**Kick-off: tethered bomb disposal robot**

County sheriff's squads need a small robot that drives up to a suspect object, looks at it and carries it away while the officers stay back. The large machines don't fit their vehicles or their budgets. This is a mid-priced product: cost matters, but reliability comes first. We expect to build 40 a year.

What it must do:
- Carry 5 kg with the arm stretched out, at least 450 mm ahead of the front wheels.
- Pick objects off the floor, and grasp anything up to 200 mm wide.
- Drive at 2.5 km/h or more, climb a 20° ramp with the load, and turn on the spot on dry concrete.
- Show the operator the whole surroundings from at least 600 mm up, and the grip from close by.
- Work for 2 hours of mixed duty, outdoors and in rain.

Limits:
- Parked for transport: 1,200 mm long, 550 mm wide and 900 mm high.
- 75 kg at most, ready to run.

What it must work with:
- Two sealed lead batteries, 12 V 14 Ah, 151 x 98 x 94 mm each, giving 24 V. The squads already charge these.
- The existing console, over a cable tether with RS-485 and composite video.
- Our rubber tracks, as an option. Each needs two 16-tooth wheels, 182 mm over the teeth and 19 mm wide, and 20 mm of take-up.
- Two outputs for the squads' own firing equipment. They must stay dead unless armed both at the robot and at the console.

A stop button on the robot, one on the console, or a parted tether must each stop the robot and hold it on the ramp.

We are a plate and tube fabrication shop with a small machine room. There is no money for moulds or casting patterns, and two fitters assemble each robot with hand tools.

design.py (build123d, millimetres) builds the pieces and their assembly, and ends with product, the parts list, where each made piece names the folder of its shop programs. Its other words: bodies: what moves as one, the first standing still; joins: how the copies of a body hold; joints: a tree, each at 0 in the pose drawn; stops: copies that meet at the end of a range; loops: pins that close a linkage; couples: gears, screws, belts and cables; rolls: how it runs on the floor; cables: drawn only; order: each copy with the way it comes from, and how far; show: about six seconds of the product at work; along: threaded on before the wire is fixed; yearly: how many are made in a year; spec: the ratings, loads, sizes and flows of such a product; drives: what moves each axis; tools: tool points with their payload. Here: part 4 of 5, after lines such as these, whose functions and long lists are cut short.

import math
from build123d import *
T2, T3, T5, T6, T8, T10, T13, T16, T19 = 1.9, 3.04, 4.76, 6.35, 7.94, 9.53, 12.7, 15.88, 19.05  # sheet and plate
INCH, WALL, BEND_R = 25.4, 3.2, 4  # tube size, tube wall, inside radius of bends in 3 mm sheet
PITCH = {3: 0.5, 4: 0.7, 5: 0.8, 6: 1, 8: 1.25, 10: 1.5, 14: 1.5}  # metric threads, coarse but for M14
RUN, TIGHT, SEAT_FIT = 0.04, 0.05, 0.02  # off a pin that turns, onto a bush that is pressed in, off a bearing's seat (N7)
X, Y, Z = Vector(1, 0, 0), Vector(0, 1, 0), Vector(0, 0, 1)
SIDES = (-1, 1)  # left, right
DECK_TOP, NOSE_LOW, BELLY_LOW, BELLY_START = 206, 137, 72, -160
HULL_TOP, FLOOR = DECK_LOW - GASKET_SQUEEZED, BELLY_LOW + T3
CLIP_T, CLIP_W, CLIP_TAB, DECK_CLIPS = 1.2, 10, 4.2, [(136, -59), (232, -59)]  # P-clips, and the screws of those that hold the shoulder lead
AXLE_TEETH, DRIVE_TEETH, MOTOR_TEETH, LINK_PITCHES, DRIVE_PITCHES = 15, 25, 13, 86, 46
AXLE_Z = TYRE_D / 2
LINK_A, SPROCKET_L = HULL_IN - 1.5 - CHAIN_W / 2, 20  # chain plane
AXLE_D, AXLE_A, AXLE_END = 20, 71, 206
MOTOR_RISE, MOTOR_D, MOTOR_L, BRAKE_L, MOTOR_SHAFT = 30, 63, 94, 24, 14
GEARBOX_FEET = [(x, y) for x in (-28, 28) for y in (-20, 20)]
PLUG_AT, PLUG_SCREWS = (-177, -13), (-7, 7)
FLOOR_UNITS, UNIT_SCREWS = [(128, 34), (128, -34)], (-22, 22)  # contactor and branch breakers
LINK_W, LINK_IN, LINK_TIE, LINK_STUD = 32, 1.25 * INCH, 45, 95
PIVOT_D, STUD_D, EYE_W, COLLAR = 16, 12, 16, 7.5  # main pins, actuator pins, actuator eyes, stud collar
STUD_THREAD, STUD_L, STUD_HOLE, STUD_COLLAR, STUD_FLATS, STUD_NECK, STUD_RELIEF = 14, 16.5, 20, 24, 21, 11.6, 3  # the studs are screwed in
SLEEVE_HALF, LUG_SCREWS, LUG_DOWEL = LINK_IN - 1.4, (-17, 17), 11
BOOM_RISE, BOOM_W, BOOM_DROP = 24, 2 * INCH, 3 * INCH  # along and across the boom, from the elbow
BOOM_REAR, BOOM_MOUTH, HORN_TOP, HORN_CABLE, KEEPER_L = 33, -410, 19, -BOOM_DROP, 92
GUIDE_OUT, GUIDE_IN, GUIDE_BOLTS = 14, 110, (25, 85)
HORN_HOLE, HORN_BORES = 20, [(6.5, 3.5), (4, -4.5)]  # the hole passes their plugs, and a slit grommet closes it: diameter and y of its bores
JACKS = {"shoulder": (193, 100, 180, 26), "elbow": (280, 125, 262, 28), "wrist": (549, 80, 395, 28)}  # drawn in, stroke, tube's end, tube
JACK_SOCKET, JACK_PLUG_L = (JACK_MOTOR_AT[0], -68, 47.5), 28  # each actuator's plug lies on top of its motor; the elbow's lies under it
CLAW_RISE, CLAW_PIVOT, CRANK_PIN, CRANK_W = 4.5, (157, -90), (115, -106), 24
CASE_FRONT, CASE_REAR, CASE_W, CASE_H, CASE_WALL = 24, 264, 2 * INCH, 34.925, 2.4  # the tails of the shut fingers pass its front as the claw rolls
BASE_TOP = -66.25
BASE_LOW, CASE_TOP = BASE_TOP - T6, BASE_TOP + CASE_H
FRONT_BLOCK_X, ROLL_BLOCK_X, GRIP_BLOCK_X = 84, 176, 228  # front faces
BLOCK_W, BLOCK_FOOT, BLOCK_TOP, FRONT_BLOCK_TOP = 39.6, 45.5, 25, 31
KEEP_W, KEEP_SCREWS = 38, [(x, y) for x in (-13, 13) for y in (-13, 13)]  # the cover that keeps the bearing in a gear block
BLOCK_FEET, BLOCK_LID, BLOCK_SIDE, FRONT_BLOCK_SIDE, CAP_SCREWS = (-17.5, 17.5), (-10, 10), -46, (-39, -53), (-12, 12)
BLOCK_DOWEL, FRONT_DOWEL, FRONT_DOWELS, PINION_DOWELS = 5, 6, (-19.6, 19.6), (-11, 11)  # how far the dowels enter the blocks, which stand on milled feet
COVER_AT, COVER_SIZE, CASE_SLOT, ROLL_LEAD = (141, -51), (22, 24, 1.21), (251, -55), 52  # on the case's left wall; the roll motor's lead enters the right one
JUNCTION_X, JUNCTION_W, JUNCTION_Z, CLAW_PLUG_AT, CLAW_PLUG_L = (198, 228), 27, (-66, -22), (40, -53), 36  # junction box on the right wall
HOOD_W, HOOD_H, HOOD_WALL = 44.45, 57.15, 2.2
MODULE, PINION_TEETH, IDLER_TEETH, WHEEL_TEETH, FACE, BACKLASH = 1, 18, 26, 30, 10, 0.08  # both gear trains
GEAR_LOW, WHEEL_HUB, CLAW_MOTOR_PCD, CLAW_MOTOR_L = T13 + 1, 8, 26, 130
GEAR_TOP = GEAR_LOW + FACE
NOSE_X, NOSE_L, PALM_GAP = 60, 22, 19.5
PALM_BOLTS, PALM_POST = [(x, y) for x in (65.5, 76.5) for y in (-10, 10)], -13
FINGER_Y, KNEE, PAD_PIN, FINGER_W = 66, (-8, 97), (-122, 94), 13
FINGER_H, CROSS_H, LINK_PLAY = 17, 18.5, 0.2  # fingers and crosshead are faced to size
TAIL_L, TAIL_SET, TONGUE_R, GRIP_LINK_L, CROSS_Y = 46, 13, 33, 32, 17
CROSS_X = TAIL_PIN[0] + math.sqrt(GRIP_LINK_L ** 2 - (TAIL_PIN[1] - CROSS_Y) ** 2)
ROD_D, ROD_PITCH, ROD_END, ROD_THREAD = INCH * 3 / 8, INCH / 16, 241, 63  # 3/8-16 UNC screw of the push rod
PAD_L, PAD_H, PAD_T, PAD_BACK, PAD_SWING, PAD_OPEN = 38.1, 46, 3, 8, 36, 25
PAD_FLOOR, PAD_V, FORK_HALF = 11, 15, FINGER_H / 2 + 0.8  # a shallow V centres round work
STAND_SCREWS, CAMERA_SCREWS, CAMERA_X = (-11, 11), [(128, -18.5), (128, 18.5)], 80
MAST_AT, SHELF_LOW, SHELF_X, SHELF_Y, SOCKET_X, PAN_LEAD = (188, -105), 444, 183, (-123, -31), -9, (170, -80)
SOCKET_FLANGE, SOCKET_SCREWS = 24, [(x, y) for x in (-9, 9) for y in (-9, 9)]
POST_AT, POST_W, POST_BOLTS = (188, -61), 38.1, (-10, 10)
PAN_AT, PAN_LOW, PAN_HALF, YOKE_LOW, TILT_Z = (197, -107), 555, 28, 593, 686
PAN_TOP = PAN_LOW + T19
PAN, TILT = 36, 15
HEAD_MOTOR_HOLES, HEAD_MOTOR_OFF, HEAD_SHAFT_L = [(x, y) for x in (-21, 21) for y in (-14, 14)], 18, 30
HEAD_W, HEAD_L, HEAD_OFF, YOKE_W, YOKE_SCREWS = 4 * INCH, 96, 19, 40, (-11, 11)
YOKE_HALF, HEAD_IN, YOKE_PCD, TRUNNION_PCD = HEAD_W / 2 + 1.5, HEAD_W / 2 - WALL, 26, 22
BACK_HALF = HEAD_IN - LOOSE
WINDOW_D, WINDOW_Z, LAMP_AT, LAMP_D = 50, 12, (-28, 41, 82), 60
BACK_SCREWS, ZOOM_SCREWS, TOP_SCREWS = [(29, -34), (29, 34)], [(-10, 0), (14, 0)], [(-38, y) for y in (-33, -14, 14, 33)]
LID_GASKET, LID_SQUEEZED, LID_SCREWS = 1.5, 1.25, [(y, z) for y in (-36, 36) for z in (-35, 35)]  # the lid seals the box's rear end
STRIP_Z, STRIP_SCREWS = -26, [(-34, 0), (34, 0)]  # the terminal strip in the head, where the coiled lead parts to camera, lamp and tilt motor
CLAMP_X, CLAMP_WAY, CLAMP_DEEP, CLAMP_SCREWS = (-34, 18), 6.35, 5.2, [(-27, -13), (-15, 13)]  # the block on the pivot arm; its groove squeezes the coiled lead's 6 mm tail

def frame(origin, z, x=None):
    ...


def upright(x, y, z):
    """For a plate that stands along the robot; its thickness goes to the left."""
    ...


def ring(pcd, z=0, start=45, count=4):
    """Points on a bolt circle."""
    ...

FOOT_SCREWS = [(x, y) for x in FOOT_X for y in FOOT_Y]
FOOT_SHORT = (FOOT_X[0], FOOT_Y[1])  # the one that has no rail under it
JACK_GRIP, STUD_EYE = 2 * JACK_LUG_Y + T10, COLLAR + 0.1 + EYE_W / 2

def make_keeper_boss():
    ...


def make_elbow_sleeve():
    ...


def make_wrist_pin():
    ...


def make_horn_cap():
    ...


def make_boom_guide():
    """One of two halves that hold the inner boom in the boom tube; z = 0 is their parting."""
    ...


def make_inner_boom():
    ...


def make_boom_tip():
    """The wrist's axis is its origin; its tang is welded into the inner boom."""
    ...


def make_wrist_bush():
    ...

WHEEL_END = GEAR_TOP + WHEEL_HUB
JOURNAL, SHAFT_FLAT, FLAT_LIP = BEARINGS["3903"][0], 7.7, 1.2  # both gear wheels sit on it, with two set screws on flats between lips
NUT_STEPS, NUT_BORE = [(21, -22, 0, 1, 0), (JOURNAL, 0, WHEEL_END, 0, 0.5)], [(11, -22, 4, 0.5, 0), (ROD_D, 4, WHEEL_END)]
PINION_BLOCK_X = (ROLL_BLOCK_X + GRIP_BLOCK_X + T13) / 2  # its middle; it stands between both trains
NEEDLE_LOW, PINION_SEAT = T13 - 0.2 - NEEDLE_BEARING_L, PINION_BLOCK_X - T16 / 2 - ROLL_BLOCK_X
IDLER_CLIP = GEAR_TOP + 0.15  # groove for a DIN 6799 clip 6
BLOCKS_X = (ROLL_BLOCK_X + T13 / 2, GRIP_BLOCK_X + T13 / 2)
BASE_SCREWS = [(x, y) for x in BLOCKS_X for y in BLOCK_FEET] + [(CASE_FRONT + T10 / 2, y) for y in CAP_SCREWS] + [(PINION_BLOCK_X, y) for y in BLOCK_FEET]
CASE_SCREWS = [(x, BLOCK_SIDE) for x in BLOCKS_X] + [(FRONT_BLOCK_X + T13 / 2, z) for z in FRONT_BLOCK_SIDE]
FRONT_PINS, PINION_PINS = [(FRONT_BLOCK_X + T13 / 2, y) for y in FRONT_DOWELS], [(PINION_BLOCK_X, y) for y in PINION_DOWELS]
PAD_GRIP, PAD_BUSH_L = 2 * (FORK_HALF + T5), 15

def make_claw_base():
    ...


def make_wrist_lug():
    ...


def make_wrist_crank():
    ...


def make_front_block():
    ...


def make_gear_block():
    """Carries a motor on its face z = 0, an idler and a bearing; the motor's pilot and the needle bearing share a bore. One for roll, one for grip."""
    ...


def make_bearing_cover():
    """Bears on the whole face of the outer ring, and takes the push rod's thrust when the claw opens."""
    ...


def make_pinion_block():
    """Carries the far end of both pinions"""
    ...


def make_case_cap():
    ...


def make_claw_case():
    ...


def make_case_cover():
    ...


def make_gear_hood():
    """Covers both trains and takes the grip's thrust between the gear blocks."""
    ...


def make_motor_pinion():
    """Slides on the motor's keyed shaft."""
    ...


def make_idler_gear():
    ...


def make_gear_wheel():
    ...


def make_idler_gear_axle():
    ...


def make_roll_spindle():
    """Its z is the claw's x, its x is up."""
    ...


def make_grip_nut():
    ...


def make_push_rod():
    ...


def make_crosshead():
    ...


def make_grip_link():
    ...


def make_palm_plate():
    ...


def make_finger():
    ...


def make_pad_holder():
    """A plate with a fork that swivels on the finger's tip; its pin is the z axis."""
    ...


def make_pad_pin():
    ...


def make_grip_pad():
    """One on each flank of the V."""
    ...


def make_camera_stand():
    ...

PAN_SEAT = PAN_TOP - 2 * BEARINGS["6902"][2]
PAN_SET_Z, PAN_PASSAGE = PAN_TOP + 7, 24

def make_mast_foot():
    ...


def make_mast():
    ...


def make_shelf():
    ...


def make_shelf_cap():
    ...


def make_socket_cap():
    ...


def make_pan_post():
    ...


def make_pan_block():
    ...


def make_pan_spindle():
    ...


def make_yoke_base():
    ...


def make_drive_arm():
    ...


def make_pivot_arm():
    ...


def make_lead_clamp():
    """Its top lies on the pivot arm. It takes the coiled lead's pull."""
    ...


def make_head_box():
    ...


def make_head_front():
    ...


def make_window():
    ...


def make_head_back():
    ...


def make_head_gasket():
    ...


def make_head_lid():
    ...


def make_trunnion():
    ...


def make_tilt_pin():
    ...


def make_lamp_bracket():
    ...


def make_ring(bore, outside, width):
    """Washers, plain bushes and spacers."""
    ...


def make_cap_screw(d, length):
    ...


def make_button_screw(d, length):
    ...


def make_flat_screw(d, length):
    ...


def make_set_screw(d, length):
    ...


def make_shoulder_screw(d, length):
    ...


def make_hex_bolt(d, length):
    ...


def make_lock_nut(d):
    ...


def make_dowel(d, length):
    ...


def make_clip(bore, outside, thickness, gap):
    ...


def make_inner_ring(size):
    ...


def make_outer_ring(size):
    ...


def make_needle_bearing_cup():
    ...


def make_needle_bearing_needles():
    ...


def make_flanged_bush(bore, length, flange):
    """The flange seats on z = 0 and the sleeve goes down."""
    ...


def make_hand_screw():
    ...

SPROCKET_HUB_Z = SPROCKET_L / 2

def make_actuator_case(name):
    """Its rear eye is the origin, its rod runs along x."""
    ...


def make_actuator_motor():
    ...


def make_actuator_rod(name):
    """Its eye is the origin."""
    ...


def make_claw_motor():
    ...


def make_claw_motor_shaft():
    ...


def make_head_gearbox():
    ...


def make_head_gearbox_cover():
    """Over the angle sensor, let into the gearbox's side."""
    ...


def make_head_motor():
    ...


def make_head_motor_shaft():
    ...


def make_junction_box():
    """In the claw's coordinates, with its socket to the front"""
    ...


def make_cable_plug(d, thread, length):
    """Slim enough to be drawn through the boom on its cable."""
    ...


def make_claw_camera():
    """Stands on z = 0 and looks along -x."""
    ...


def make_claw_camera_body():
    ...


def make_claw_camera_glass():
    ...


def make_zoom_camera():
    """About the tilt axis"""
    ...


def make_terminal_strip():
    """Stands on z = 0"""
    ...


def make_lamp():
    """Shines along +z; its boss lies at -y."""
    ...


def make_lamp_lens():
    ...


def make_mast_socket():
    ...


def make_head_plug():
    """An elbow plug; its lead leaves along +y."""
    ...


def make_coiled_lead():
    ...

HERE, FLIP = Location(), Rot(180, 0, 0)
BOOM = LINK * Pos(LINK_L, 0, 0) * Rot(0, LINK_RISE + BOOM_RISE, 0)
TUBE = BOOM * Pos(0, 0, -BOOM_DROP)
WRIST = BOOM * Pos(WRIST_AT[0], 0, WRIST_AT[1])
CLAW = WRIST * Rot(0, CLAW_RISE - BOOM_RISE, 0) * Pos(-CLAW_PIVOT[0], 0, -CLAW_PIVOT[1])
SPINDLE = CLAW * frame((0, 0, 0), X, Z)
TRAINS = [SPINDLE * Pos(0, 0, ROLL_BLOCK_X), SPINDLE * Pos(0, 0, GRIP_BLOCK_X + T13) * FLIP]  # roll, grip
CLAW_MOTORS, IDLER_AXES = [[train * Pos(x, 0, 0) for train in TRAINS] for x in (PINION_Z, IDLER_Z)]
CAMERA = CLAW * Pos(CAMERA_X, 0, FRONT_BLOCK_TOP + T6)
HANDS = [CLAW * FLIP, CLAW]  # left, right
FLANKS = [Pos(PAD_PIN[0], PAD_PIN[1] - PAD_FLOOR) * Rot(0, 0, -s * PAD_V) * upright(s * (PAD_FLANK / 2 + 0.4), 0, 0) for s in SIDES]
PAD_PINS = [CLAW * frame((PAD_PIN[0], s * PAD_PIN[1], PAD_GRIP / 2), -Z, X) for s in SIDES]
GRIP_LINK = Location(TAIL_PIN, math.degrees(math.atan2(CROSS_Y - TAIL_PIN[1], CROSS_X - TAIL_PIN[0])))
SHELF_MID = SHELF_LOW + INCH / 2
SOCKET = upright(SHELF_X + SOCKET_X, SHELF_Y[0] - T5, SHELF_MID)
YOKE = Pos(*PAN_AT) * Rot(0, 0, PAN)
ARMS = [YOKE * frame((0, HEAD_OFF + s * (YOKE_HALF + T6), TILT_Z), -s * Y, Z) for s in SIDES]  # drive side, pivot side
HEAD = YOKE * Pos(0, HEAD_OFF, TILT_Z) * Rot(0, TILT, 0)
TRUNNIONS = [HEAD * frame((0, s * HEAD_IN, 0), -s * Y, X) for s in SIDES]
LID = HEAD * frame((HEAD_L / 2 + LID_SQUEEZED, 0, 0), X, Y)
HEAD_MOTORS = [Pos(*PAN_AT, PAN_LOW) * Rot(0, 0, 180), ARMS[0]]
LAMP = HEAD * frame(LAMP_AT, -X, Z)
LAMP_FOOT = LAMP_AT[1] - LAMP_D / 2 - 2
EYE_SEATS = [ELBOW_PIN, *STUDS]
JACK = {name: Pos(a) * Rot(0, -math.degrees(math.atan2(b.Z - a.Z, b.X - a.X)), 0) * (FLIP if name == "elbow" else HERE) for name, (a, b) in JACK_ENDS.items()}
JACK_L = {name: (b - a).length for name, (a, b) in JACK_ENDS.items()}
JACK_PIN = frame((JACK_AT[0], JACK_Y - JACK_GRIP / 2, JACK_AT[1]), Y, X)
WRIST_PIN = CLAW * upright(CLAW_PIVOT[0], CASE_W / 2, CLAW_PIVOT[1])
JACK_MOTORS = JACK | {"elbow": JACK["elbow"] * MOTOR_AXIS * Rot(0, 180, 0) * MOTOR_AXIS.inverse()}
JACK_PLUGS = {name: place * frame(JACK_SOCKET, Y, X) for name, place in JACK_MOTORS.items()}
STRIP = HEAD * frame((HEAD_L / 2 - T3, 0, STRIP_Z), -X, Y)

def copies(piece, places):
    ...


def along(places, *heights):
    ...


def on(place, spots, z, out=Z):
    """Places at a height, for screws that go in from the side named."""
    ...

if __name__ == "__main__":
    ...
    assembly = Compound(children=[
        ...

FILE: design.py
        BOOM * Pos(BOOM_REAR - BOOM_W / 2, 0, HORN_TOP) * make_horn_cap(),  # Horn cap-1
        BOOM * upright(0, SLEEVE_HALF, 0) * make_elbow_sleeve(),  # Elbow sleeve-1
        BOOM * frame((BOOM_REAR, 0, 0), X) * make_keeper_boss(),  # Keeper boss-1
        BOOM * frame(((PIVOT_D - RUN) / 2 + KEEPER_L, 0, 0), X, Z) * make_hand_screw(),  # Hand screw-1
        *copies(make_boom_guide(), [TUBE * Pos(BOOM_MOUTH, 0, 0) * side for side in (FLIP, HERE)]),  # Boom guide
        TUBE * make_inner_boom(),  # Inner boom-1
        *copies(make_button_screw(6, 60), on(TUBE, [(BOOM_MOUTH + x, 0) for x in GUIDE_BOLTS], BOOM_W / 2)),  # Boom screw
        *copies(make_lock_nut(6), on(TUBE, [(BOOM_MOUTH + x, 0) for x in GUIDE_BOLTS], -BOOM_W / 2, -Z)),  # Boom nut
        WRIST * upright(0, T19 / 2, 0) * make_boom_tip(),  # Boom tip-1
        WRIST * upright(0, 0, 0) * make_wrist_bush(),  # Wrist bush-1
        WRIST_PIN * make_wrist_pin(),  # Wrist pin-1
        *copies(make_clip(9, 18.5, 1.1, 7.6), [*along(EYE_SEATS, COLLAR + EYE_W + 0.22), *along([JACK_PIN], JACK_GRIP + 0.22), *along([WRIST_PIN], CASE_W + 0.22)]),  # Pin clip
        JACK["shoulder"] * make_actuator_case("shoulder"),  # Shoulder actuator-1
        JACK_MOTORS["shoulder"] * make_actuator_motor(),  # Shoulder actuator motor-1
        JACK["shoulder"] * Pos(JACK_L["shoulder"], 0, 0) * make_actuator_rod("shoulder"),  # Shoulder actuator rod-1
        JACK["elbow"] * make_actuator_case("elbow"),  # Elbow actuator-1
        JACK_MOTORS["elbow"] * make_actuator_motor(),  # Elbow actuator motor-1
        JACK["elbow"] * Pos(JACK_L["elbow"], 0, 0) * make_actuator_rod("elbow"),  # Elbow actuator rod-1
        JACK["wrist"] * make_actuator_case("wrist"),  # Wrist actuator-1
        JACK_MOTORS["wrist"] * make_actuator_motor(),  # Wrist actuator motor-1
        JACK["wrist"] * Pos(JACK_L["wrist"], 0, 0) * make_actuator_rod("wrist"),  # Wrist actuator rod-1
        *copies(make_cable_plug(11, 9, JACK_PLUG_L), JACK_PLUGS.values()),  # Actuator plug

        CLAW * Pos(0, 0, BASE_LOW) * make_claw_base(),  # Claw base-1
        *copies(make_wrist_lug(), [CLAW * upright(0, y, 0) for y in (T10 - CASE_W / 2, CASE_W / 2)]),  # Wrist lug
        CLAW * upright(0, -CASE_W / 2, 0) * make_wrist_crank(),  # Wrist crank-1
        CLAW * Pos(0, 0, CASE_TOP) * make_claw_case(),  # Claw case-1
        CLAW * frame((CASE_FRONT, 0, BASE_TOP), X, Y) * make_case_cap(),  # Case cap-1
        SPINDLE * Pos(0, 0, FRONT_BLOCK_X) * make_front_block(),  # Front block-1
        *copies(make_gear_block(), TRAINS),  # Gear block
        SPINDLE * Pos(0, 0, PINION_BLOCK_X - T16 / 2) * make_pinion_block(),  # Pinion block-1
        CLAW * Pos(0, 0, BLOCK_TOP + HOOD_WALL) * make_gear_hood(),  # Gear hood-1
        *copies(make_flat_screw(4, 16), on(CLAW, BASE_SCREWS, BASE_LOW, -Z)),  # Base screw
        *copies(make_dowel(4, 14), on(CLAW, [(x, 0) for x in BLOCKS_X], BASE_TOP + BLOCK_DOWEL, -Z)),  # Block dowel

        *copies(make_dowel(3, 10), on(CLAW, FRONT_PINS, BASE_TOP + FRONT_DOWEL, -Z)),  # Front dowel
        *copies(make_dowel(3, 10), on(CLAW, PINION_PINS, BASE_TOP + FRONT_DOWEL, -Z)),  # Pinion block dowel
        *copies(make_button_screw(4, 8), [CLAW * frame((x, s * CASE_W / 2, z), s * Y) for s, spots in zip(SIDES, (CASE_SCREWS, CASE_SCREWS[2:])) for x, z in spots]),  # Case screw
        CLAW * upright(COVER_AT[0], -CASE_W / 2, COVER_AT[1]) * make_case_cover(),  # Case cover-1
        CLAW * make_junction_box(),  # Junction box-1
        *copies(make_button_screw(4, 10), [CLAW * frame((x, CASE_W / 2 + 2, BLOCK_SIDE), Y) for x in BLOCKS_X]),  # Junction screw
        CLAW * frame((JUNCTION_X[0], *CLAW_PLUG_AT), -X) * make_cable_plug(15, 12, CLAW_PLUG_L),  # Claw plug-1
        *copies(make_button_screw(4, 8), on(CLAW, [(x, y) for x in BLOCKS_X for y in BLOCK_LID], BLOCK_TOP + HOOD_WALL)),  # Hood screw
        CLAW_MOTORS[0] * make_claw_motor(),  # Roll motor-1
        CLAW_MOTORS[0] * make_claw_motor_shaft(),  # Roll motor shaft-1
        CLAW_MOTORS[1] * make_claw_motor(),  # Grip motor-1
        CLAW_MOTORS[1] * make_claw_motor_shaft(),  # Grip motor shaft-1
        *copies(make_flat_screw(3, 20), [p for motor in CLAW_MOTORS for p in on(motor, ring(CLAW_MOTOR_PCD), T13)]),  # Claw motor screw
        *copies(make_motor_pinion(), CLAW_MOTORS),  # Motor pinion
        *copies(make_needle_bearing_cup(), along(CLAW_MOTORS, NEEDLE_LOW)),  # Needle bearing cup
        *copies(make_needle_bearing_needles(), along(CLAW_MOTORS, NEEDLE_LOW)),  # Needle bearing rollers
        *copies(make_inner_ring("6801"), along(CLAW_MOTORS, PINION_SEAT)),  # Pinion bearing inner ring
        *copies(make_outer_ring("6801"), along(CLAW_MOTORS, PINION_SEAT)),  # Pinion bearing outer ring
        *copies(make_idler_gear(), [axis * Rot(0, 0, 180 / IDLER_TEETH) for axis in IDLER_AXES]),  # Idler gear
        *copies(make_ring(8.03, 10, 10), along(IDLER_AXES, GEAR_LOW - 0.4)),  # Idler gear bush
        *copies(make_idler_gear_axle(), IDLER_AXES),  # Idler gear axle
        *copies(make_clip(6, 12, 0.7, 5.2), along(IDLER_AXES, IDLER_CLIP + 0.02)),  # Idler gear clip
        *copies(make_gear_wheel(), TRAINS),  # Gear wheel
        *copies(make_set_screw(5, 5), [train * frame(side * (SHAFT_FLAT + 5) + Z * (GEAR_TOP + WHEEL_HUB / 2), side) for train in TRAINS for side in (X, Y)]),  # Wheel set screw
        *copies(make_inner_ring("3903"), TRAINS),  # Gear bearing inner ring
        *copies(make_outer_ring("3903"), TRAINS),  # Gear bearing outer ring
        *copies(make_bearing_cover(), along(TRAINS, -T3)),  # Bearing cover
        *copies(make_button_screw(3, 8), [p for train in TRAINS for p in on(train, KEEP_SCREWS, -T3, -Z)]),  # Bearing screw
        SPINDLE * Pos(0, 0, FRONT_BLOCK_X) * make_inner_ring("6804"),  # Front bearing inner ring-1
        SPINDLE * Pos(0, 0, FRONT_BLOCK_X) * make_outer_ring("6804"),  # Front bearing outer ring-1
        SPINDLE * make_roll_spindle(),  # Roll spindle-1
        TRAINS[1] * make_grip_nut(),  # Grip nut-1
        SPINDLE * make_push_rod(),  # Push rod-1
        CLAW * Pos(CROSS_X, 0, -CROSS_H / 2) * make_crosshead(),  # Crosshead-1
        CLAW * Pos(CROSS_X, 0, -9) * make_dowel(4, 18),  # Crosshead pin-1
        *copies(make_palm_plate(), along([CLAW], -PALM_GAP / 2 - T5, PALM_GAP / 2)),  # Palm plate
        *copies(make_cap_screw(4, 35), on(CLAW, PALM_BOLTS, PALM_GAP / 2 + T5)),  # Palm screw
        *copies(make_lock_nut(4), on(CLAW, PALM_BOLTS, -PALM_GAP / 2 - T5, -Z)),  # Palm nut
        CLAW * Pos(PALM_POST, 0, -PALM_GAP / 2) * make_ring(6.4, 12, PALM_GAP),  # Palm spacer-1
        CLAW * Pos(PALM_POST, 0, PALM_GAP / 2 + T5) * make_button_screw(6, 40),  # Spacer screw-1
        *copies(make_shoulder_screw(8, 30), on(CLAW, [(0, s * FINGER_Y) for s in SIDES], PALM_GAP / 2 + T5 - 30)),  # Finger axle
        *copies(make_lock_nut(6), on(CLAW, [(0, s * FINGER_Y) for s in SIDES], PALM_GAP / 2 + T5 - 30, -Z) + on(CLAW, [(PALM_POST, 0)], -PALM_GAP / 2 - T5, -Z)),  # Claw nut
        *copies(make_finger(), [hand * Pos(0, FINGER_Y, -FINGER_H / 2) for hand in HANDS]),  # Finger
        *copies(make_flanged_bush(8, 7.5, 15), [hand * frame((0, FINGER_Y, s * FINGER_H / 2), s * Z) for hand in HANDS for s in SIDES]),  # Finger bush
        *copies(make_hex_bolt(5, 8), on(CLAW, [(KNEE[0], s * KNEE[1]) for s in SIDES], FINGER_H / 2)),  # Knee screw
        *copies(make_grip_link(), along([hand * GRIP_LINK for hand in HANDS], -T6 / 2 - LINK_PLAY - T5, T6 / 2 + LINK_PLAY)),  # Grip link
        *copies(make_dowel(6, 16), [hand * GRIP_LINK * Pos(x, 0, -8) for hand in HANDS for x in (0, GRIP_LINK_L)]),  # Link pin
        *copies(make_pad_holder(), [hand * Pos(*PAD_PIN) for hand in HANDS]),  # Pad holder
        *copies(make_grip_pad(), [hand * flank for hand in HANDS for flank in FLANKS]),  # Grip pad
        *copies(make_ring(6.02, 8, PAD_BUSH_L), along(PAD_PINS, (PAD_GRIP - PAD_BUSH_L) / 2)),  # Pad bush
        *copies(make_pad_pin(), PAD_PINS),  # Pad pin
        *copies(make_clip(4, 9, 0.7, 3.3), along(PAD_PINS, PAD_GRIP + 0.22)),  # Pad clip
        *copies(make_ring(6.4, 12, 0.5), along([hand * Pos(*PAD_PIN) for hand in HANDS], -FORK_HALF, FORK_HALF - 0.5)),  # Pad spring washer
        CLAW * Pos(0, 0, FRONT_BLOCK_TOP) * make_camera_stand(),  # Camera stand-1
        *copies(make_flat_screw(4, 16), on(CLAW, [(FRONT_BLOCK_X + T13 / 2, y) for y in STAND_SCREWS], FRONT_BLOCK_TOP + T6)),  # Stand screw
        CAMERA * make_claw_camera(),  # Claw camera-1
        CAMERA * make_claw_camera_body(),  # Claw camera body-1
        CAMERA * make_claw_camera_glass(),  # Claw camera glass-1
        *copies(make_cap_screw(4, 10), on(CLAW, CAMERA_SCREWS, FRONT_BLOCK_TOP + T6 + 4)),  # Claw camera screw

        Pos(0, 0, DECK_TOP) * make_mast_foot(),  # Mast foot-1
        *copies(make_hex_bolt(5, 25), on(HERE, [p for p in FOOT_SCREWS if p != FOOT_SHORT], DECK_TOP + T6)),  # Mast bolt
        Pos(*FOOT_SHORT, DECK_TOP + T6) * make_hex_bolt(5, 12),  # Short mast bolt-1
        Pos(*MAST_AT, DECK_TOP + T6) * make_mast(),  # Mast-1
        Pos(SHELF_X, 0, SHELF_MID) * make_shelf(),  # Shelf-1
        upright(SHELF_X, SHELF_Y[0], SHELF_MID) * make_socket_cap(),  # Socket cap-1
        upright(SHELF_X, SHELF_Y[1] + T5, SHELF_MID) * make_shelf_cap(),  # Shelf cap-1
        SOCKET * make_mast_socket(),  # Mast socket-1
        *copies(make_button_screw(3, 6), on(SOCKET, SOCKET_SCREWS, 2)),  # Socket screw
        SOCKET * make_head_plug(),  # Head plug-1
        make_coiled_lead(),  # Coiled lead-1
        Pos(*POST_AT) * make_pan_post(),  # Pan post-1
        Pos(*PAN_AT, PAN_LOW) * make_pan_block(),  # Pan block-1
        *copies(make_cap_screw(6, 30), on(Pos(*POST_AT), [(x, 0) for x in POST_BOLTS], PAN_TOP)),  # Pan block screw
        *copies(make_inner_ring("6902"), along([YOKE], PAN_SEAT, (PAN_SEAT + PAN_TOP) / 2)),  # Pan bearing inner ring
        *copies(make_outer_ring("6902"), along([YOKE], PAN_SEAT, (PAN_SEAT + PAN_TOP) / 2)),  # Pan bearing outer ring
        YOKE * make_pan_spindle(),  # Pan spindle-1
        YOKE * Pos(0, 0, PAN_SEAT - 1) * make_clip(14.3, 19, 1, 4),  # Pan circlip-1
        YOKE * frame((4 + 12, 0, PAN_SET_Z), X) * make_set_screw(5, 12),  # Pan set screw-1
        *copies(make_head_gearbox(), HEAD_MOTORS),  # Head gearbox
        *copies(make_head_gearbox_cover(), HEAD_MOTORS),  # Head gearbox cover
        *copies(make_head_motor(), HEAD_MOTORS),  # Head motor
        *copies(make_head_motor_shaft(), [YOKE * Pos(0, 0, PAN_LOW), TRUNNIONS[0] * Pos(0, 0, HEAD_IN - YOKE_HALF - T6)]),  # Head motor shaft
        *copies(make_cap_screw(4, 25), on(HEAD_MOTORS[0], HEAD_MOTOR_HOLES, T19)),  # Pan motor screw
        *copies(make_flat_screw(4, 12), on(HEAD_MOTORS[1], HEAD_MOTOR_HOLES, T6)),  # Tilt motor screw
        YOKE * Pos(0, 0, YOKE_LOW) * make_yoke_base(),  # Yoke base-1
        *copies(make_flat_screw(4, 20), on(YOKE, ring(YOKE_PCD), YOKE_LOW + T13)),  # Yoke screw
        ARMS[0] * make_drive_arm(),  # Drive arm-1
        ARMS[1] * make_pivot_arm(),  # Pivot arm-1
        *copies(make_cap_screw(4, 16), [p for arm in ARMS for p in on(arm, [(YOKE_LOW + T13 / 2 - TILT_Z, y) for y in YOKE_SCREWS], 0, -Z)]),  # Yoke arm screw
        *copies(make_flanged_bush(10, 7, 18), along(ARMS, T6)),  # Tilt bush
        ARMS[1] * Pos(0, 0, -0.1) * make_tilt_pin(),  # Tilt pin-1
        ARMS[1] * Pos(0, 0, -T10) * make_lead_clamp(),  # Lead clamp-1
        *copies(make_flat_screw(4, 16), on(ARMS[1], CLAMP_SCREWS, -T10, -Z)),  # Lead clamp screw
        HEAD * make_head_box(),  # Head box-1
        HEAD * frame((-HEAD_L / 2, 0, 0), -X, -Y) * make_head_front(),  # Head front-1
        HEAD * frame((-HEAD_L / 2, 0, WINDOW_Z), X) * make_window(),  # Window-1
        *copies(make_trunnion(), TRUNNIONS),  # Trunnion
        *copies(make_flat_screw(3, 12), [p for seat in TRUNNIONS for p in on(seat, ring(TRUNNION_PCD), -WALL, -Z)]),  # Trunnion screw
        *copies(make_set_screw(5, 10), [seat * frame((r + 10, 0, 7), X) for seat, r in zip(TRUNNIONS, (4, 4.99))]),  # Trunnion set screw
        HEAD * make_head_back(),  # Head back-1
        *copies(make_button_screw(3, 8), [p for s in SIDES for p in on(HEAD, BACK_SCREWS, s * HEAD_W / 2, s * Z)]),  # Head back screw
        *copies(make_button_screw(3, 6), on(HEAD, TOP_SCREWS, HEAD_W / 2)),  # Head top screw
        LID * Pos(0, 0, -(LID_GASKET + LID_SQUEEZED) / 2) * make_head_gasket(),  # Head gasket-1
        LID * make_head_lid(),  # Head lid-1
        *copies(make_button_screw(4, 8), on(LID, LID_SCREWS, T3)),  # Lid screw
        HEAD * make_zoom_camera(),  # Zoom camera-1
        *copies(make_flat_screw(3, 8), on(HEAD, ZOOM_SCREWS, BACK_HALF)),  # Zoom camera screw
        STRIP * make_terminal_strip(),  # Terminal strip-1
        *copies(make_cap_screw(3, 6), on(STRIP, STRIP_SCREWS, 3)),  # Strip screw
        HEAD * upright(0, LAMP_FOOT, 0) * make_lamp_bracket(),  # Lamp bracket-1
        LAMP * make_lamp(),  # Lamp-1
        LAMP * make_lamp_lens(),  # Lamp lens-1
        HEAD * upright(LAMP_AT[0], LAMP_FOOT - T6, LAMP_AT[2]) * make_hex_bolt(6, 16),  # Lamp screw-1
    ])


# ---------------------------------------------------------------- pieces
OLIVE, PLATE, SHEET, STAINLESS = "#6e6a48 paint", "aluminium 6061-T6", "aluminium 5052-H32", "stainless steel 303"
MADE = {
    (SHEET, OLIVE): "Belly, Accessory mount, Head back, Case cover",
    (SHEET, "aluminium"): "Battery tray, Chain guard",
    (SHEET, "#d8c858 paint"): "Data plate",
    (PLATE, OLIVE): "Left side, Right side, Side rail, Cross rail, Deck, Bearing housing, Wheel hub, Track sprocket, Track idler, Idler stop, Shoulder lug, Actuator lug, "
                    "Stud plate, Stud boss, Boom tube, Horn, Horn cap, Elbow sleeve, Keeper boss, Inner boom, Boom tip, "
                    "Claw base, Wrist lug, Wrist crank, Claw case, Case cap, Front block, Gear block, Bearing cover, Gear hood, Palm plate, Finger, Pad holder, Camera stand, Mast foot, Mast, Shelf, "
                    "Socket cap, Shelf cap, Pan post, Pan block, Yoke base, Drive arm, Pivot arm, Lead clamp, Head box, Head front, Head lid, Lamp bracket, Slipper cover, Motor plate",
    (PLATE, "aluminium"): "Pinion block, Trunnion",
    (PLATE, "black paint"): "Pan spindle, Mount shoe",
    ("aluminium 7075-T6", "aluminium"): "Crosshead",
    ("steel DC01", OLIVE): "Rim half",
    ("structural steel S355", "black paint"): "Battery strap",
    ("structural steel S355", OLIVE): "Left link plate, Right link plate, Link tie, Idler arm",
    ("alloy steel 42CrMo4", "blackened steel"): "Stub axle, Pivot pin, Elbow pin, Actuator stud, Idler gear axle",  # from quenched and tempered bar
    ("case-hardening steel 16MnCr5", "blackened steel"): "Motor pinion, Idler gear, Gear wheel",
    ("steel C45", OLIVE): "Roll spindle",
    ("mild steel S235", "zinc steel"): "Grip link, Hub washer, Slipper nut plate",
    (STAINLESS, "stainless steel"): "Seal sleeve, Actuator pin, Wrist pin, Pad pin, Push rod, Tilt pin",
    ("phosphor bronze", "bronze"): "Wrist bush, Grip nut",
    ("acetal (POM)", "white plastic"): "Boom guide, Chain slipper",
    ("acrylic", "clear"): "Window",
    ("rubber", "black rubber"): "Deck gasket, Head gasket, Battery mat, Strap pad, Grip pad, Loom comb",
    ("foam", "black rubber"): "Well seal, Well filler",  # closed-cell EPDM
    ("FR4", "green plastic"): "Drive board, Function board",
}
STANDARD = {  # screws and studs without a lock nut go in with threadlocker
    "ISO10642 M3x8": "Zoom camera screw", "ISO10642 M3x12": "Trunnion screw", "ISO10642 M3x20": "Claw motor screw", "ISO10642 M4x12": "Tilt motor screw",
    "ISO10642 M4x16": "Base screw, Stand screw, Lead clamp screw", "ISO10642 M4x20": "Yoke screw", "ISO10642 M5x12": "Housing screw", "ISO10642 M5x14": "Actuator lug screw",
    "ISO10642 M5x16": "Deck screw", "ISO10642 M6x30": "Track sprocket screw",
    "ISO4762 M3x6": "Board screw, Strip screw", "ISO4762 M3x8": "Resistor screw", "ISO4762 M4x10": "Claw camera screw", "ISO4762 M4x12": "Plug screw", "ISO4762 M4x16": "Yoke arm screw", "ISO4762 M4x25": "Pan motor screw",
    "ISO4762 M4x35": "Palm screw", "ISO4762 M5x10": "Mount screw",
    "ISO4762 M5x20": "Strap screw", "ISO4762 M5x30": "Idler stop screw", "ISO4762 M6x16": "Pin screw",
    "ISO4762 M6x30": "Pan block screw, Slipper screw", "ISO4762 M8x20": "Shoulder lug screw",
    "ISO7380 M3x6": "Socket screw, Head top screw", "ISO7380 M3x8": "Bearing screw, Head back screw", "ISO7380 M4x6": "Clip screw", "ISO7380 M4x8": "Case screw, Hood screw, Lid screw",
    "ISO7380 M4x10": "Floor screw, Junction screw", "ISO7380 M4x12": "Tray screw", "ISO7380 M6x12": "Rim screw", "ISO7380 M6x20": "Idler arm screw",
    "ISO7380 M6x40": "Spacer screw", "ISO7380 M6x60": "Boom screw", "ISO4017 M5x12": "Short mast bolt", "ISO4017 M5x25": "Mast bolt", "ISO4017 M6x20": "Motor bolt",
    "ISO4017 M5x8": "Knee screw", "ISO4017 M6x16": "Lamp screw", "ISO4017 M6x50": "Mount bolt", "ISO4017 M8x20": "Wheel bolt", "ISO4017 M8x25": "Hub bolt",
    "ISO4026 M5x5": "Wheel set screw", "ISO4026 M5x10": "Trunnion set screw", "ISO4026 M5x12": "Pan set screw", "ISO4026 M6x6": "Sprocket set screw", "ISO4026 M6x35": "Tension screw",
    "ISO10511 M4": "Palm nut", "ISO7040 M6": "Mount nut, Rim nut, Boom nut, Claw nut", "ISO7040 M8": "Eye nut", "ISO7040 M10": "Aerial nut",
    "ISO7089 M6": "Motor washer", "DIN137 M6": "Pad spring washer", "DIN6799 4": "Pad clip", "DIN6799 6": "Idler gear clip", "DIN6799 9": "Pin clip", "GLAND M12": "Cable gland",
    "ISO2338 3x10": "Front dowel, Pinion block dowel", "ISO2338 4x14": "Block dowel", "ISO2338 4x18": "Crosshead pin", "ISO2338 6x16": "Link pin", "ISO2338 8x16": "Shoulder lug dowel",
    "STANDOFF M3x10": "Standoff", "STANDOFF M4x12": "Tray standoff", "BEARING 6004": "Axle bearing inner ring, Axle bearing outer ring", "BEARING 6804": "Front bearing inner ring, Front bearing outer ring",
    "BEARING 6801": "Pinion bearing inner ring, Pinion bearing outer ring", "BEARING 6902": "Pan bearing inner ring, Pan bearing outer ring",
}


def names(text):
    return text.split(", ")


def thread(d, start, end, male=False, pitch=None):
    return {"male": male, "d": d, "pitch": pitch or PITCH[d], "from": list(start), "to": list(end)}


def stem(d, start, end, pitch=None):
    return [thread(d, (0, 0, start), (0, 0, end), True, pitch)]


def taps(d, spots, start, end, pitch=None):
    return [thread(d, (*spot[:2], start), (*spot[:2], end), False, pitch) for spot in spots]


def unit(name, material, finish, grams, threads=None, **more):
    return {"bought": name, "material": material, "finish": finish, "grams": grams, **({"threads": threads} if threads else {}), **more}


def sprocket_unit(teeth, bore, hub, key, grams):
    return unit(f"sprocket 06B-1, {teeth} teeth, bore {bore}, keyway {key}, {SPROCKET_L} long", "steel C45", "steel", grams,
                [thread(6, (0, s * hub / 2, SPROCKET_HUB_Z + 2), (0, s * bore / 2, SPROCKET_HUB_Z + 2)) for s in SIDES])


def actuator_units(name, newtons, speed, grams):
    sold = f"electric linear actuator 24 V 3.5 A, {newtons} N, {speed} mm/s unloaded, stroke {JACKS[name][1]}, self-locking, with end switches, potentiometer and socket"
    title = f"{name.capitalize()} actuator"
    socket = [thread(9, JACK_SOCKET, Vector(JACK_SOCKET) + 7 * Y, True, 0.5)]
    return {title: unit(sold, "aluminium and steel", OLIVE, grams[0]), f"{title} motor": unit(sold, "steel", "black paint", 480, socket), f"{title} rod": unit(sold, "nitrided steel", "blackened steel", grams[1])}


DRIVE_UNIT = "worm gear motor 24 V 200 W, 25:1, 120 rpm, 11.5 N m, with spring brake"
ROLL_UNIT = "planetary gear motor 32 mm, 24 V 20 W, 13 rpm, 6.5 N m, with multi-turn absolute encoder, SSI, and a spring brake on its own leads"
GRIP_UNIT = "planetary gear motor 32 mm, 24 V 30 W, 300 rpm, 0.8 N m, with multi-turn absolute encoder, SSI"
HEAD_UNIT = "flat spur gear motor 24 V 5 W, 5 rpm, 3 N m, with magnetic angle sensor, 360 degrees"
KEY_UNIT, NEEDLE_UNIT = "sealed panel key switch 16 mm, IP67, with shutter, 2 positions, 24 V 4 A", "drawn cup needle bearing HK1210, 12 x 16 x 10"
TYRE_UNIT = "pneumatic tyre 4.10/3.50-4 with inner tube, 260 x 88, 135 kg"
BATTERY_UNIT, CAMERA_UNIT, LAMP_UNIT = "sealed lead battery 12 V 14 Ah", "sealed colour camera 12 V 2 W with LED light", "LED spot lamp 12 V 10 W"
LEAD_UNIT, THRUST_UNIT = "coiled lead, 12 cores, with elbow plug", "double-row angular contact ball bearing 3903-2RS, 17 x 30 x 10"
UNITS = {
    "Tyre": unit(TYRE_UNIT, "rubber", "#3a3638 rubber", 1100),
    "Inner tube": unit(TYRE_UNIT, "butyl rubber", "black rubber", 190, flexible=True),
    "Drive motor": unit(DRIVE_UNIT, "aluminium and steel", "dark grey paint", 3600, taps(6, GEARBOX_FEET, FLOOR + T6 - AXLE_Z, FLOOR + T6 - AXLE_Z + 12)),
    "Drive motor shaft": unit(DRIVE_UNIT, "steel", "steel", 210),
    "Axle sprocket": sprocket_unit(AXLE_TEETH, AXLE_D, 34, 6, 112),
    "Drive sprocket": sprocket_unit(DRIVE_TEETH, AXLE_D, 44, 6, 295),
    "Motor sprocket": sprocket_unit(MOTOR_TEETH, MOTOR_SHAFT, 28, 5, 88),
    "Link chain": unit(f"roller chain 06B-1, simplex, {LINK_PITCHES} pitches, closed by a rivet link", "steel", "steel", 335),
    "Drive chain": unit(f"roller chain 06B-1, simplex, {DRIVE_PITCHES} pitches", "steel", "steel", 180),
    "Gear bearing inner ring": unit(THRUST_UNIT, "bearing steel", "steel", 9),
    "Gear bearing outer ring": unit(THRUST_UNIT, "bearing steel", "steel", 16),
    "Needle bearing cup": unit(NEEDLE_UNIT, "case-hardened sheet steel", "steel", 2.53),
    "Needle bearing rollers": unit(NEEDLE_UNIT, "bearing steel 100Cr6 needles in a steel cage", "steel", 2.07),
    "Bearing circlip": unit("bore circlip DIN 472 42 x 1.75, groove 44.5 x 1.85", "spring steel", "blackened steel", 5.5, flexible=True),
    "Pan circlip": unit("shaft circlip DIN 471 15 x 1, groove 14.3 x 1.1", "spring steel", "blackened steel", 0.7, flexible=True),
    "Axle seal": unit("rotary shaft seal 25 x 42 x 7, type A, nbr", "rubber NBR", "black rubber", 10),
    "Sprocket key": unit("parallel key 6 x 6 x 32, round ends", "steel C45", "steel", 8.7),
    "Hub key": unit("parallel key 6 x 6 x 25, round ends", "steel C45", "steel", 6.7),
    "Pin washer": unit("large or penny washer M6, 25 x 1.5, zinc steel", "steel", "zinc steel", 5.4),
    "Idler washer": unit("spacer washer 8.4 x 20 x 7, steel", "steel", "zinc steel", 14),
    "Idler axle": unit("shoulder screw 10 x 12, M8, ISO 7379, 12.9", "steel", "blackened steel", 22, stem(8, 0, -13)),
    "Finger axle": unit("shoulder screw 8 x 30, M6, ISO 7379, 12.9", "steel", "zinc steel", 19, stem(6, 0, -11)),
    "Idler bush": unit("flanged plain bush 10 x 12 x 9, flange 18, plastic", "bearing plastic", "grey plastic", 0.7),
    "Tilt bush": unit("flanged plain bush 10 x 12 x 7, flange 18, plastic", "bearing plastic", "grey plastic", 0.6),
    "Shoulder bush": unit("flanged plain bush 16 x 18 x 17, flange 24, steel-backed", "steel and PTFE", "grey steel", 8),
    "Elbow bush": unit("flanged plain bush 16 x 18 x 12, flange 24, steel-backed", "steel and PTFE", "grey steel", 6.3),
    "Finger bush": unit("flanged composite bush 8 x 10 x 7.5, flange 15", "steel and PTFE", "grey steel", 2.3),
    "Pad bush": unit("plain bush 6 x 8 x 15, plastic", "bearing plastic", "grey plastic", 0.5),
    "Idler gear bush": unit("wrapped plain bush 8 x 10 x 10", "steel and PTFE", "grey steel", 2),
    "Palm spacer": unit("spacer sleeve 6.4 x 12 x 19.5, aluminium", "aluminium", "aluminium", 4.3),
    "Eye bolt": unit("eye bolt M8 x 18, 140 kg", "forged steel C15E", "blackened steel", 50, stem(8, 0, -18)),
    "Hand screw": unit(f"T-handle screw M6 x {KEEPER_L}", "steel", "blackened steel", 40, stem(6, -KEEPER_L, -30)),
    "Aerial base": unit("aerial spring base, M10 stud", "steel", "blackened steel", 140, stem(10, 0, -20)),
    **actuator_units("shoulder", 4000, 10, (900, 250)),
    **actuator_units("elbow", 2500, 14, (1000, 330)),
    **actuator_units("wrist", 2500, 14, (1100, 480)),
    "Roll motor": unit(ROLL_UNIT, "steel", OLIVE, 440, taps(3, ring(CLAW_MOTOR_PCD), 0, -9)),
    "Roll motor shaft": unit(ROLL_UNIT, "steel", "steel", 17),
    "Grip motor": unit(GRIP_UNIT, "steel", OLIVE, 400, taps(3, ring(CLAW_MOTOR_PCD), 0, -9)),
    "Grip motor shaft": unit(GRIP_UNIT, "steel", "steel", 17),
    "Head gearbox": unit(HEAD_UNIT, "aluminium and steel", "aluminium", 380, taps(4, HEAD_MOTOR_HOLES, 0, -9)),
    "Head gearbox cover": unit(HEAD_UNIT, "pa6", "black plastic", 1),
    "Head motor": unit(HEAD_UNIT, "steel", "black paint", 120),
    "Head motor shaft": unit(HEAD_UNIT, "steel", "steel", 25),
    "Battery": unit(BATTERY_UNIT, "lead in ABS", "black plastic", 4100),
    "Battery plus terminal": unit(BATTERY_UNIT, "brass in PVC", "red plastic", 5),
    "Lifting tape": unit("webbing 25 mm, 540 long", "polyester webbing", "black fabric", 9, flexible=True),
    "Pull loop": unit("webbing loop 25 mm", "polyester webbing", "#e0d440 fabric", 8, flexible=True),
    "Battery plug": unit("battery connector 50 A, two poles, with boot", "polycarbonate and rubber", "black plastic", 70, taps(4, [(0, y) for y in PLUG_SCREWS], 0, 8)),
    "Contactor": unit("contactor 24 V coil, 80 A, with two auxiliary make contacts, DC-13 24 V 2 A", "plastic and copper", "black plastic", 260, taps(4, [(x, 0) for x in UNIT_SCREWS], 0, 9)),
    "Branch breakers": unit("block of self-resetting circuit breakers 32 V: 2 x 25 A, 15 A, 4 A, with negative bar", "plastic and copper", "black plastic", 110, taps(4, [(x, 0) for x in UNIT_SCREWS], 0, 9)),
    "Key switch": unit(KEY_UNIT, "zinc and plastic", "black plastic", 30, stem(16, 0, -14, 1)),
    "Power key": unit(KEY_UNIT, "brass", "nickel", 5),
    "Arming key": unit("sealed panel key switch 16 mm, key free only when off, 24 V 4 A", "zinc and plastic", "red plastic", 30, stem(16, 0, -14, 1)),
    "Lamp switch": unit("sealed toggle switch M12, on-off, 24 V 10 A", "brass and plastic", "chrome", 30, stem(12, 0.5, 12, 1)),
    "Circuit breaker": unit("push-to-reset circuit breaker 32 V 50 A, M12", "plastic", "black plastic", 35, stem(12, 0.5, 11, 1)),
    "Pilot lamp": unit("sealed domed LED indicator M8, 24 V, red", "brass and plastic", "red plastic", 5, stem(8, 0, -16, 0.75)),
    "Firing socket": unit("two-pole panel socket M16 with cap, 24 V 5 A", "brass and rubber", "black rubber", 20, stem(16, 0, -14, 1)),
    "Firing resistor": unit("thick-film power resistor 5R6 100 W, TO-247", "ceramic in epoxy", "black plastic", 4),
    "Tilt sensor": unit("tilt sensor module for boards, three-axis accelerometer and gyroscope", "silicon in epoxy", "black plastic", 1),
    "Tether socket": unit("sealed jam-nut panel socket M20, bayonet, 12 pins, 7.5 A", "aluminium", OLIVE, 25, stem(20, -T3, 3.5, 1)),
    **{f"{name} socket": unit(f"sealed jam-nut panel socket M{d}, {pins} pins, 7.5 A", "aluminium", OLIVE, grams, stem(d, -T3, 3.5, 1) + stem(d - 2, 4, 13, 1))
       for name, d, pins, grams in (("Rear", 18, 16, 20), ("Arm", 25, 26, 30))},
    "Arm plug": unit("sealed elbow plug, 26 pins, 7.5 A, with cable clamp and boot", "aluminium", OLIVE, 70, taps(23, [(0, 0)], 4, 13, 1)),
    "Mast plug": unit("sealed elbow plug, 16 pins, with cable clamp", "aluminium", OLIVE, 40, taps(16, [(0, 0)], 4, 13, 1)),
    "Junction box": unit("sealed junction box with socket, 14 pins, and three cable glands", "pa6", "black plastic", 40,
                         [thread(12, (JUNCTION_X[0], *CLAW_PLUG_AT), (JUNCTION_X[0] - 7, *CLAW_PLUG_AT), True, 1)]),
    "Claw plug": unit("sealed miniature cable plug, 15 across, 14 pins, 3 A, with cable clamp", "aluminium", "black paint", 14, taps(12, [(0, 0)], 1, 7, 1)),
    "Actuator plug": unit("sealed miniature cable plug, 11 across, 5 pins, 5 A, with cable clamp", "aluminium", "black paint", 6, taps(9, [(0, 0)], 1, 7, 0.5)),
    "Terminal strip": unit("terminal strip with keyed plugs, 12 poles, 8 A", "pa6 and brass", "green plastic", 20),
    **{f"{name} clip": unit(f"nylon P-clip for a {d} mm cable, M4, {CLIP_W} wide", "pa6", "black plastic", 0.6) for name, d in (("Cable", 6.5), ("Lead", 4))},
    "Stop button": unit("sealed emergency stop button M16, 30 mm head, 2 NC, 24 V 3 A", "pa6", "red plastic", 16, stem(16, -0.5, -9.5, 1)),
    **{f"Panel nut M{d}": unit(f"panel nut M{d} x {pitch}", "brass", "nickel", grams, taps(d, [(0, 0)], 0, high, pitch))
       for d, pitch, high, grams in ((8, 0.75, 2, 0.6), (12, 1, 2.5, 1.2), (16, 1, 3, 2.8), (18, 1, 3, 3.5), (20, 1, 3, 3.6), (25, 1, 3, 6))},
    "Gland nut": unit("lock nut M12 x 1.5 for a cable gland", "pa6", "black plastic", 0.8, taps(12, [(0, 0)], 0, 4.5, 1.5)),
    **{f"{name} grommet": unit(f"{kind} rubber grommet for a {hole} mm hole, {panel} mm panel, cable {cables}", "rubber", "black rubber", grams, flexible=True)
       for name, kind, hole, panel, cables, grams in (("Foot", "strain-relief", 10, 3, "6", 1), ("Horn", "slit", HORN_HOLE, 3, "6.5 and 4", 2.8),
                                                      ("Case", "sealing", 8, 2.4, "4.5", 0.5), ("Small", "sealing", 6, 3, "3", 0.4))},
    "Claw camera": unit(CAMERA_UNIT, "aluminium", "aluminium", 120),
    "Claw camera body": unit(CAMERA_UNIT, "aluminium", "black paint", 70),
    "Claw camera glass": unit(CAMERA_UNIT, "glass", "clear", 5),
    "Zoom camera": unit("zoom block camera 12 V 4 W, RS-485", "steel and glass", "dark grey paint", 260, taps(3, ZOOM_SCREWS, BACK_HALF - T3, BACK_HALF - T3 - 7)),
    "Lamp": unit(LAMP_UNIT, "aluminium", "black paint", 170, [thread(6, (0, -LAMP_D / 2 - 2, 0), (0, 10 - LAMP_D / 2, 0))]),
    "Lamp lens": unit(LAMP_UNIT, "glass", "white plastic", 14),
    "Mast socket": unit("sealed socket M16 with square flange, 12 pins", "aluminium", OLIVE, 15, stem(16, 3, 13, 1)),
    "Head plug": unit(LEAD_UNIT, "aluminium", OLIVE, 40, taps(16, [(0, 0)], 4, 13, 1)),
    "Coiled lead": unit(LEAD_UNIT, "copper in rubber", "black rubber", 60),
}
THREADS = {  # between made pieces
    "Push rod": stem(ROD_D, ROD_END - ROD_THREAD, ROD_END, ROD_PITCH), "Grip nut": taps(ROD_D, [(0, 0)], NUT_BORE[1][1], WHEEL_END, ROD_PITCH),
    "Actuator stud": stem(STUD_THREAD, -STUD_RELIEF, -STUD_L), "Right link plate": taps(STUD_THREAD, [(LINK_STUD, 0)], 0, T13),
    "Stud plate": taps(STUD_THREAD, [(0, 0)], 0, T19), "Stud boss": taps(STUD_THREAD, [(0, 0)], 0, -STUD_HOLE),
    "Wrist crank": taps(STUD_THREAD, [CRANK_PIN], 0, T8), "Wrist lug": taps(STUD_THREAD, [CRANK_PIN], 0, T10),
}
PIECES = {name: {"folder": name.lower().replace(" ", "_"), "material": material, "finish": finish, **({"threads": THREADS[name]} if name in THREADS else {})}
          for (material, finish), text in MADE.items() for name in names(text)}
PIECES |= {name: {"bought": sold} for sold, text in STANDARD.items() for name in names(text)} | UNITS


# ---------------------------------------------------------------- bodies and joints
def first(text):
    return [f"{name}-1" for name in names(text)]


def nth(text, k, each=1):
    """The copies of the k-th set (from 0) of each piece named."""
    return [f"{name}-{k * each + n + 1}" for name in names(text) for n in range(each)]


def every(text, count):
    return nth(text, 0, count)


def spot(place, *point):
    return [round(v, 3) for v in (place * Pos(*point or (0, 0, 0))).position]


def way(place, direction, length=1):
    return [round(v * length, 5) for v in (place * Pos(direction)).position - place.position]


def hinge(name, parent, child, place, axis, span=None, **more):
    return {"name": name, "type": "hinge", "on": parent, "moves": child, "at": spot(place), "axis": way(place, axis), **({"range": list(span)} if span else {}), **more}


SIDE_NAMES, TRAIN_NAMES = ("left", "right"), ("roll", "grip")
WHEEL_NAMES = [f"{side} {end} wheel" for side in SIDE_NAMES for end in ("front", "rear")]
SHOULDER_RANGE, ELBOW_RANGE, WRIST_RANGE, ROLL_RANGE = (0, 70), (0, 80), (-104, 16), (-180, 180)
GRIP_RANGE, PAD_RANGE, PAN_RANGE, TILT_RANGE = (-20.5, 27.2), (-PAD_SWING, PAD_OPEN), (-170 - PAN, 170 - PAN), (-45 - TILT, 75 - TILT)
BODIES = {
    "hull": [],

    **{name: nth("Stub axle, Seal sleeve, Sprocket key, Hub key, Axle sprocket, Sprocket set screw, Wheel hub, Track sprocket, Hub washer, Hub bolt, Tyre, Inner tube", k)
       + nth("Axle bearing inner ring, Rim half", k, 2) + nth("Track sprocket screw, Rim screw, Rim nut, Wheel bolt", k, 4) + (nth("Drive sprocket", k // 2) + nth("Sprocket set screw", 4 + k // 2)) * (k % 2)
       for k, name in enumerate(WHEEL_NAMES)},
    **{f"{side} motor": nth("Drive motor shaft, Motor sprocket", k) + nth("Sprocket set screw", 6 + k) for k, side in enumerate(SIDE_NAMES)},
    **{f"{side} idler": nth("Track idler, Idler bush", k) for k, side in enumerate(SIDE_NAMES)},
    "lower link": first("Left link plate, Right link plate, Link tie, Pivot pin, Pin washer, Pin screw, Actuator stud") + every("Elbow bush", 2) + ["Pin clip-2"],
    "boom": first("Boom tube, Horn, Horn cap, Elbow sleeve, Keeper boss, Hand screw, Stud plate, Stud boss, Inner boom, Boom tip, Wrist bush, Horn grommet, Cable clip")
    + nth("Lead clip, Clip screw", 1, 2) + ["Clip screw-6"]
    + first("Elbow pin, Pin clip") + nth("Pin washer, Pin screw, Actuator stud", 1) + nth("Actuator stud", 2) + nth("Pin clip", 1, 2) + every("Boom guide, Boom screw, Boom nut", 2),
    "claw": first("Claw base, Wrist crank, Claw case, Case cap, Front block, Gear hood, Front bearing outer ring, Camera stand, Claw camera, Claw camera body, Claw camera glass, Wrist pin")
    + first("Roll motor, Grip motor, Case cover, Case grommet, Junction box, Claw plug, Pinion block") + every("Case screw", 6)
    + every("Bearing cover, Pinion block dowel, Needle bearing cup, Pinion bearing outer ring", 2)
    + every("Wrist lug, Gear block, Block dowel, Front dowel, Idler gear axle, Idler gear clip, Gear bearing outer ring, Stand screw, Claw camera screw, Junction screw", 2)
    + every("Claw motor screw, Base screw, Bearing screw", 8) + every("Hood screw", 4) + ["Actuator stud-4", "Pin clip-5", "Pin clip-7"],
    "palm": first("Roll spindle, Front bearing inner ring, Gear bearing inner ring, Gear wheel, Palm spacer, Spacer screw") + every("Palm plate, Finger axle, Wheel set screw", 2)
    + every("Palm screw, Palm nut", 4) + every("Claw nut", 3),
    "grip nut": ["Grip nut-1"] + nth("Gear bearing inner ring, Gear wheel", 1) + nth("Wheel set screw", 1, 2),
    "push rod": first("Push rod, Crosshead, Crosshead pin"),
    **{f"{train} idler": nth("Idler gear, Idler gear bush", k) for k, train in enumerate(TRAIN_NAMES)},
    **{f"{train} pinion": first(f"{train.capitalize()} motor shaft") + nth("Motor pinion, Needle bearing rollers, Pinion bearing inner ring", k) for k, train in enumerate(TRAIN_NAMES)},
    **{f"{side} finger": nth("Finger, Knee screw, Pad bush", k) + nth("Finger bush", k, 2) for k, side in enumerate(SIDE_NAMES)},
    **{f"{side} link": nth("Grip link, Link pin", k, 2) for k, side in enumerate(SIDE_NAMES)},
    **{f"{side} pad": nth("Pad holder, Pad pin, Pad clip", k) + nth("Grip pad, Pad spring washer", k, 2) for k, side in enumerate(SIDE_NAMES)},
    **{f"{name} actuator": first(f"{name.capitalize()} actuator, {name.capitalize()} actuator motor") + nth("Actuator plug", k) for k, name in enumerate(JACKS)},
    **{f"{name} rod": first(f"{name.capitalize()} actuator rod") for name in JACKS},
    "yoke": first("Pan spindle, Pan circlip, Pan set screw, Head motor shaft, Yoke base, Drive arm, Pivot arm, Lead clamp") + nth("Head gearbox, Head gearbox cover, Head motor", 1)
    + nth("Lead clip, Clip screw", 4) + every("Pan bearing inner ring, Tilt bush, Lead clamp screw", 2) + every("Tilt motor screw, Yoke screw, Yoke arm screw", 4),
    "head": first("Head box, Head front, Window, Tilt pin, Head back, Head gasket, Head lid, Terminal strip, Zoom camera, Lamp bracket, Lamp, Lamp lens, Lamp screw") + nth("Head motor shaft, Small grommet", 1)
    + every("Trunnion, Trunnion set screw, Zoom camera screw, Strip screw", 2) + every("Head back screw, Head top screw, Lid screw", 4) + every("Trunnion screw", 8)
    + nth("Cable gland, Gland nut", 1) + nth("Cable gland, Gland nut", 2),
}
JACK_BODIES = {"shoulder": ("hull", "boom"), "elbow": ("lower link", "boom"), "wrist": ("claw", "boom")}
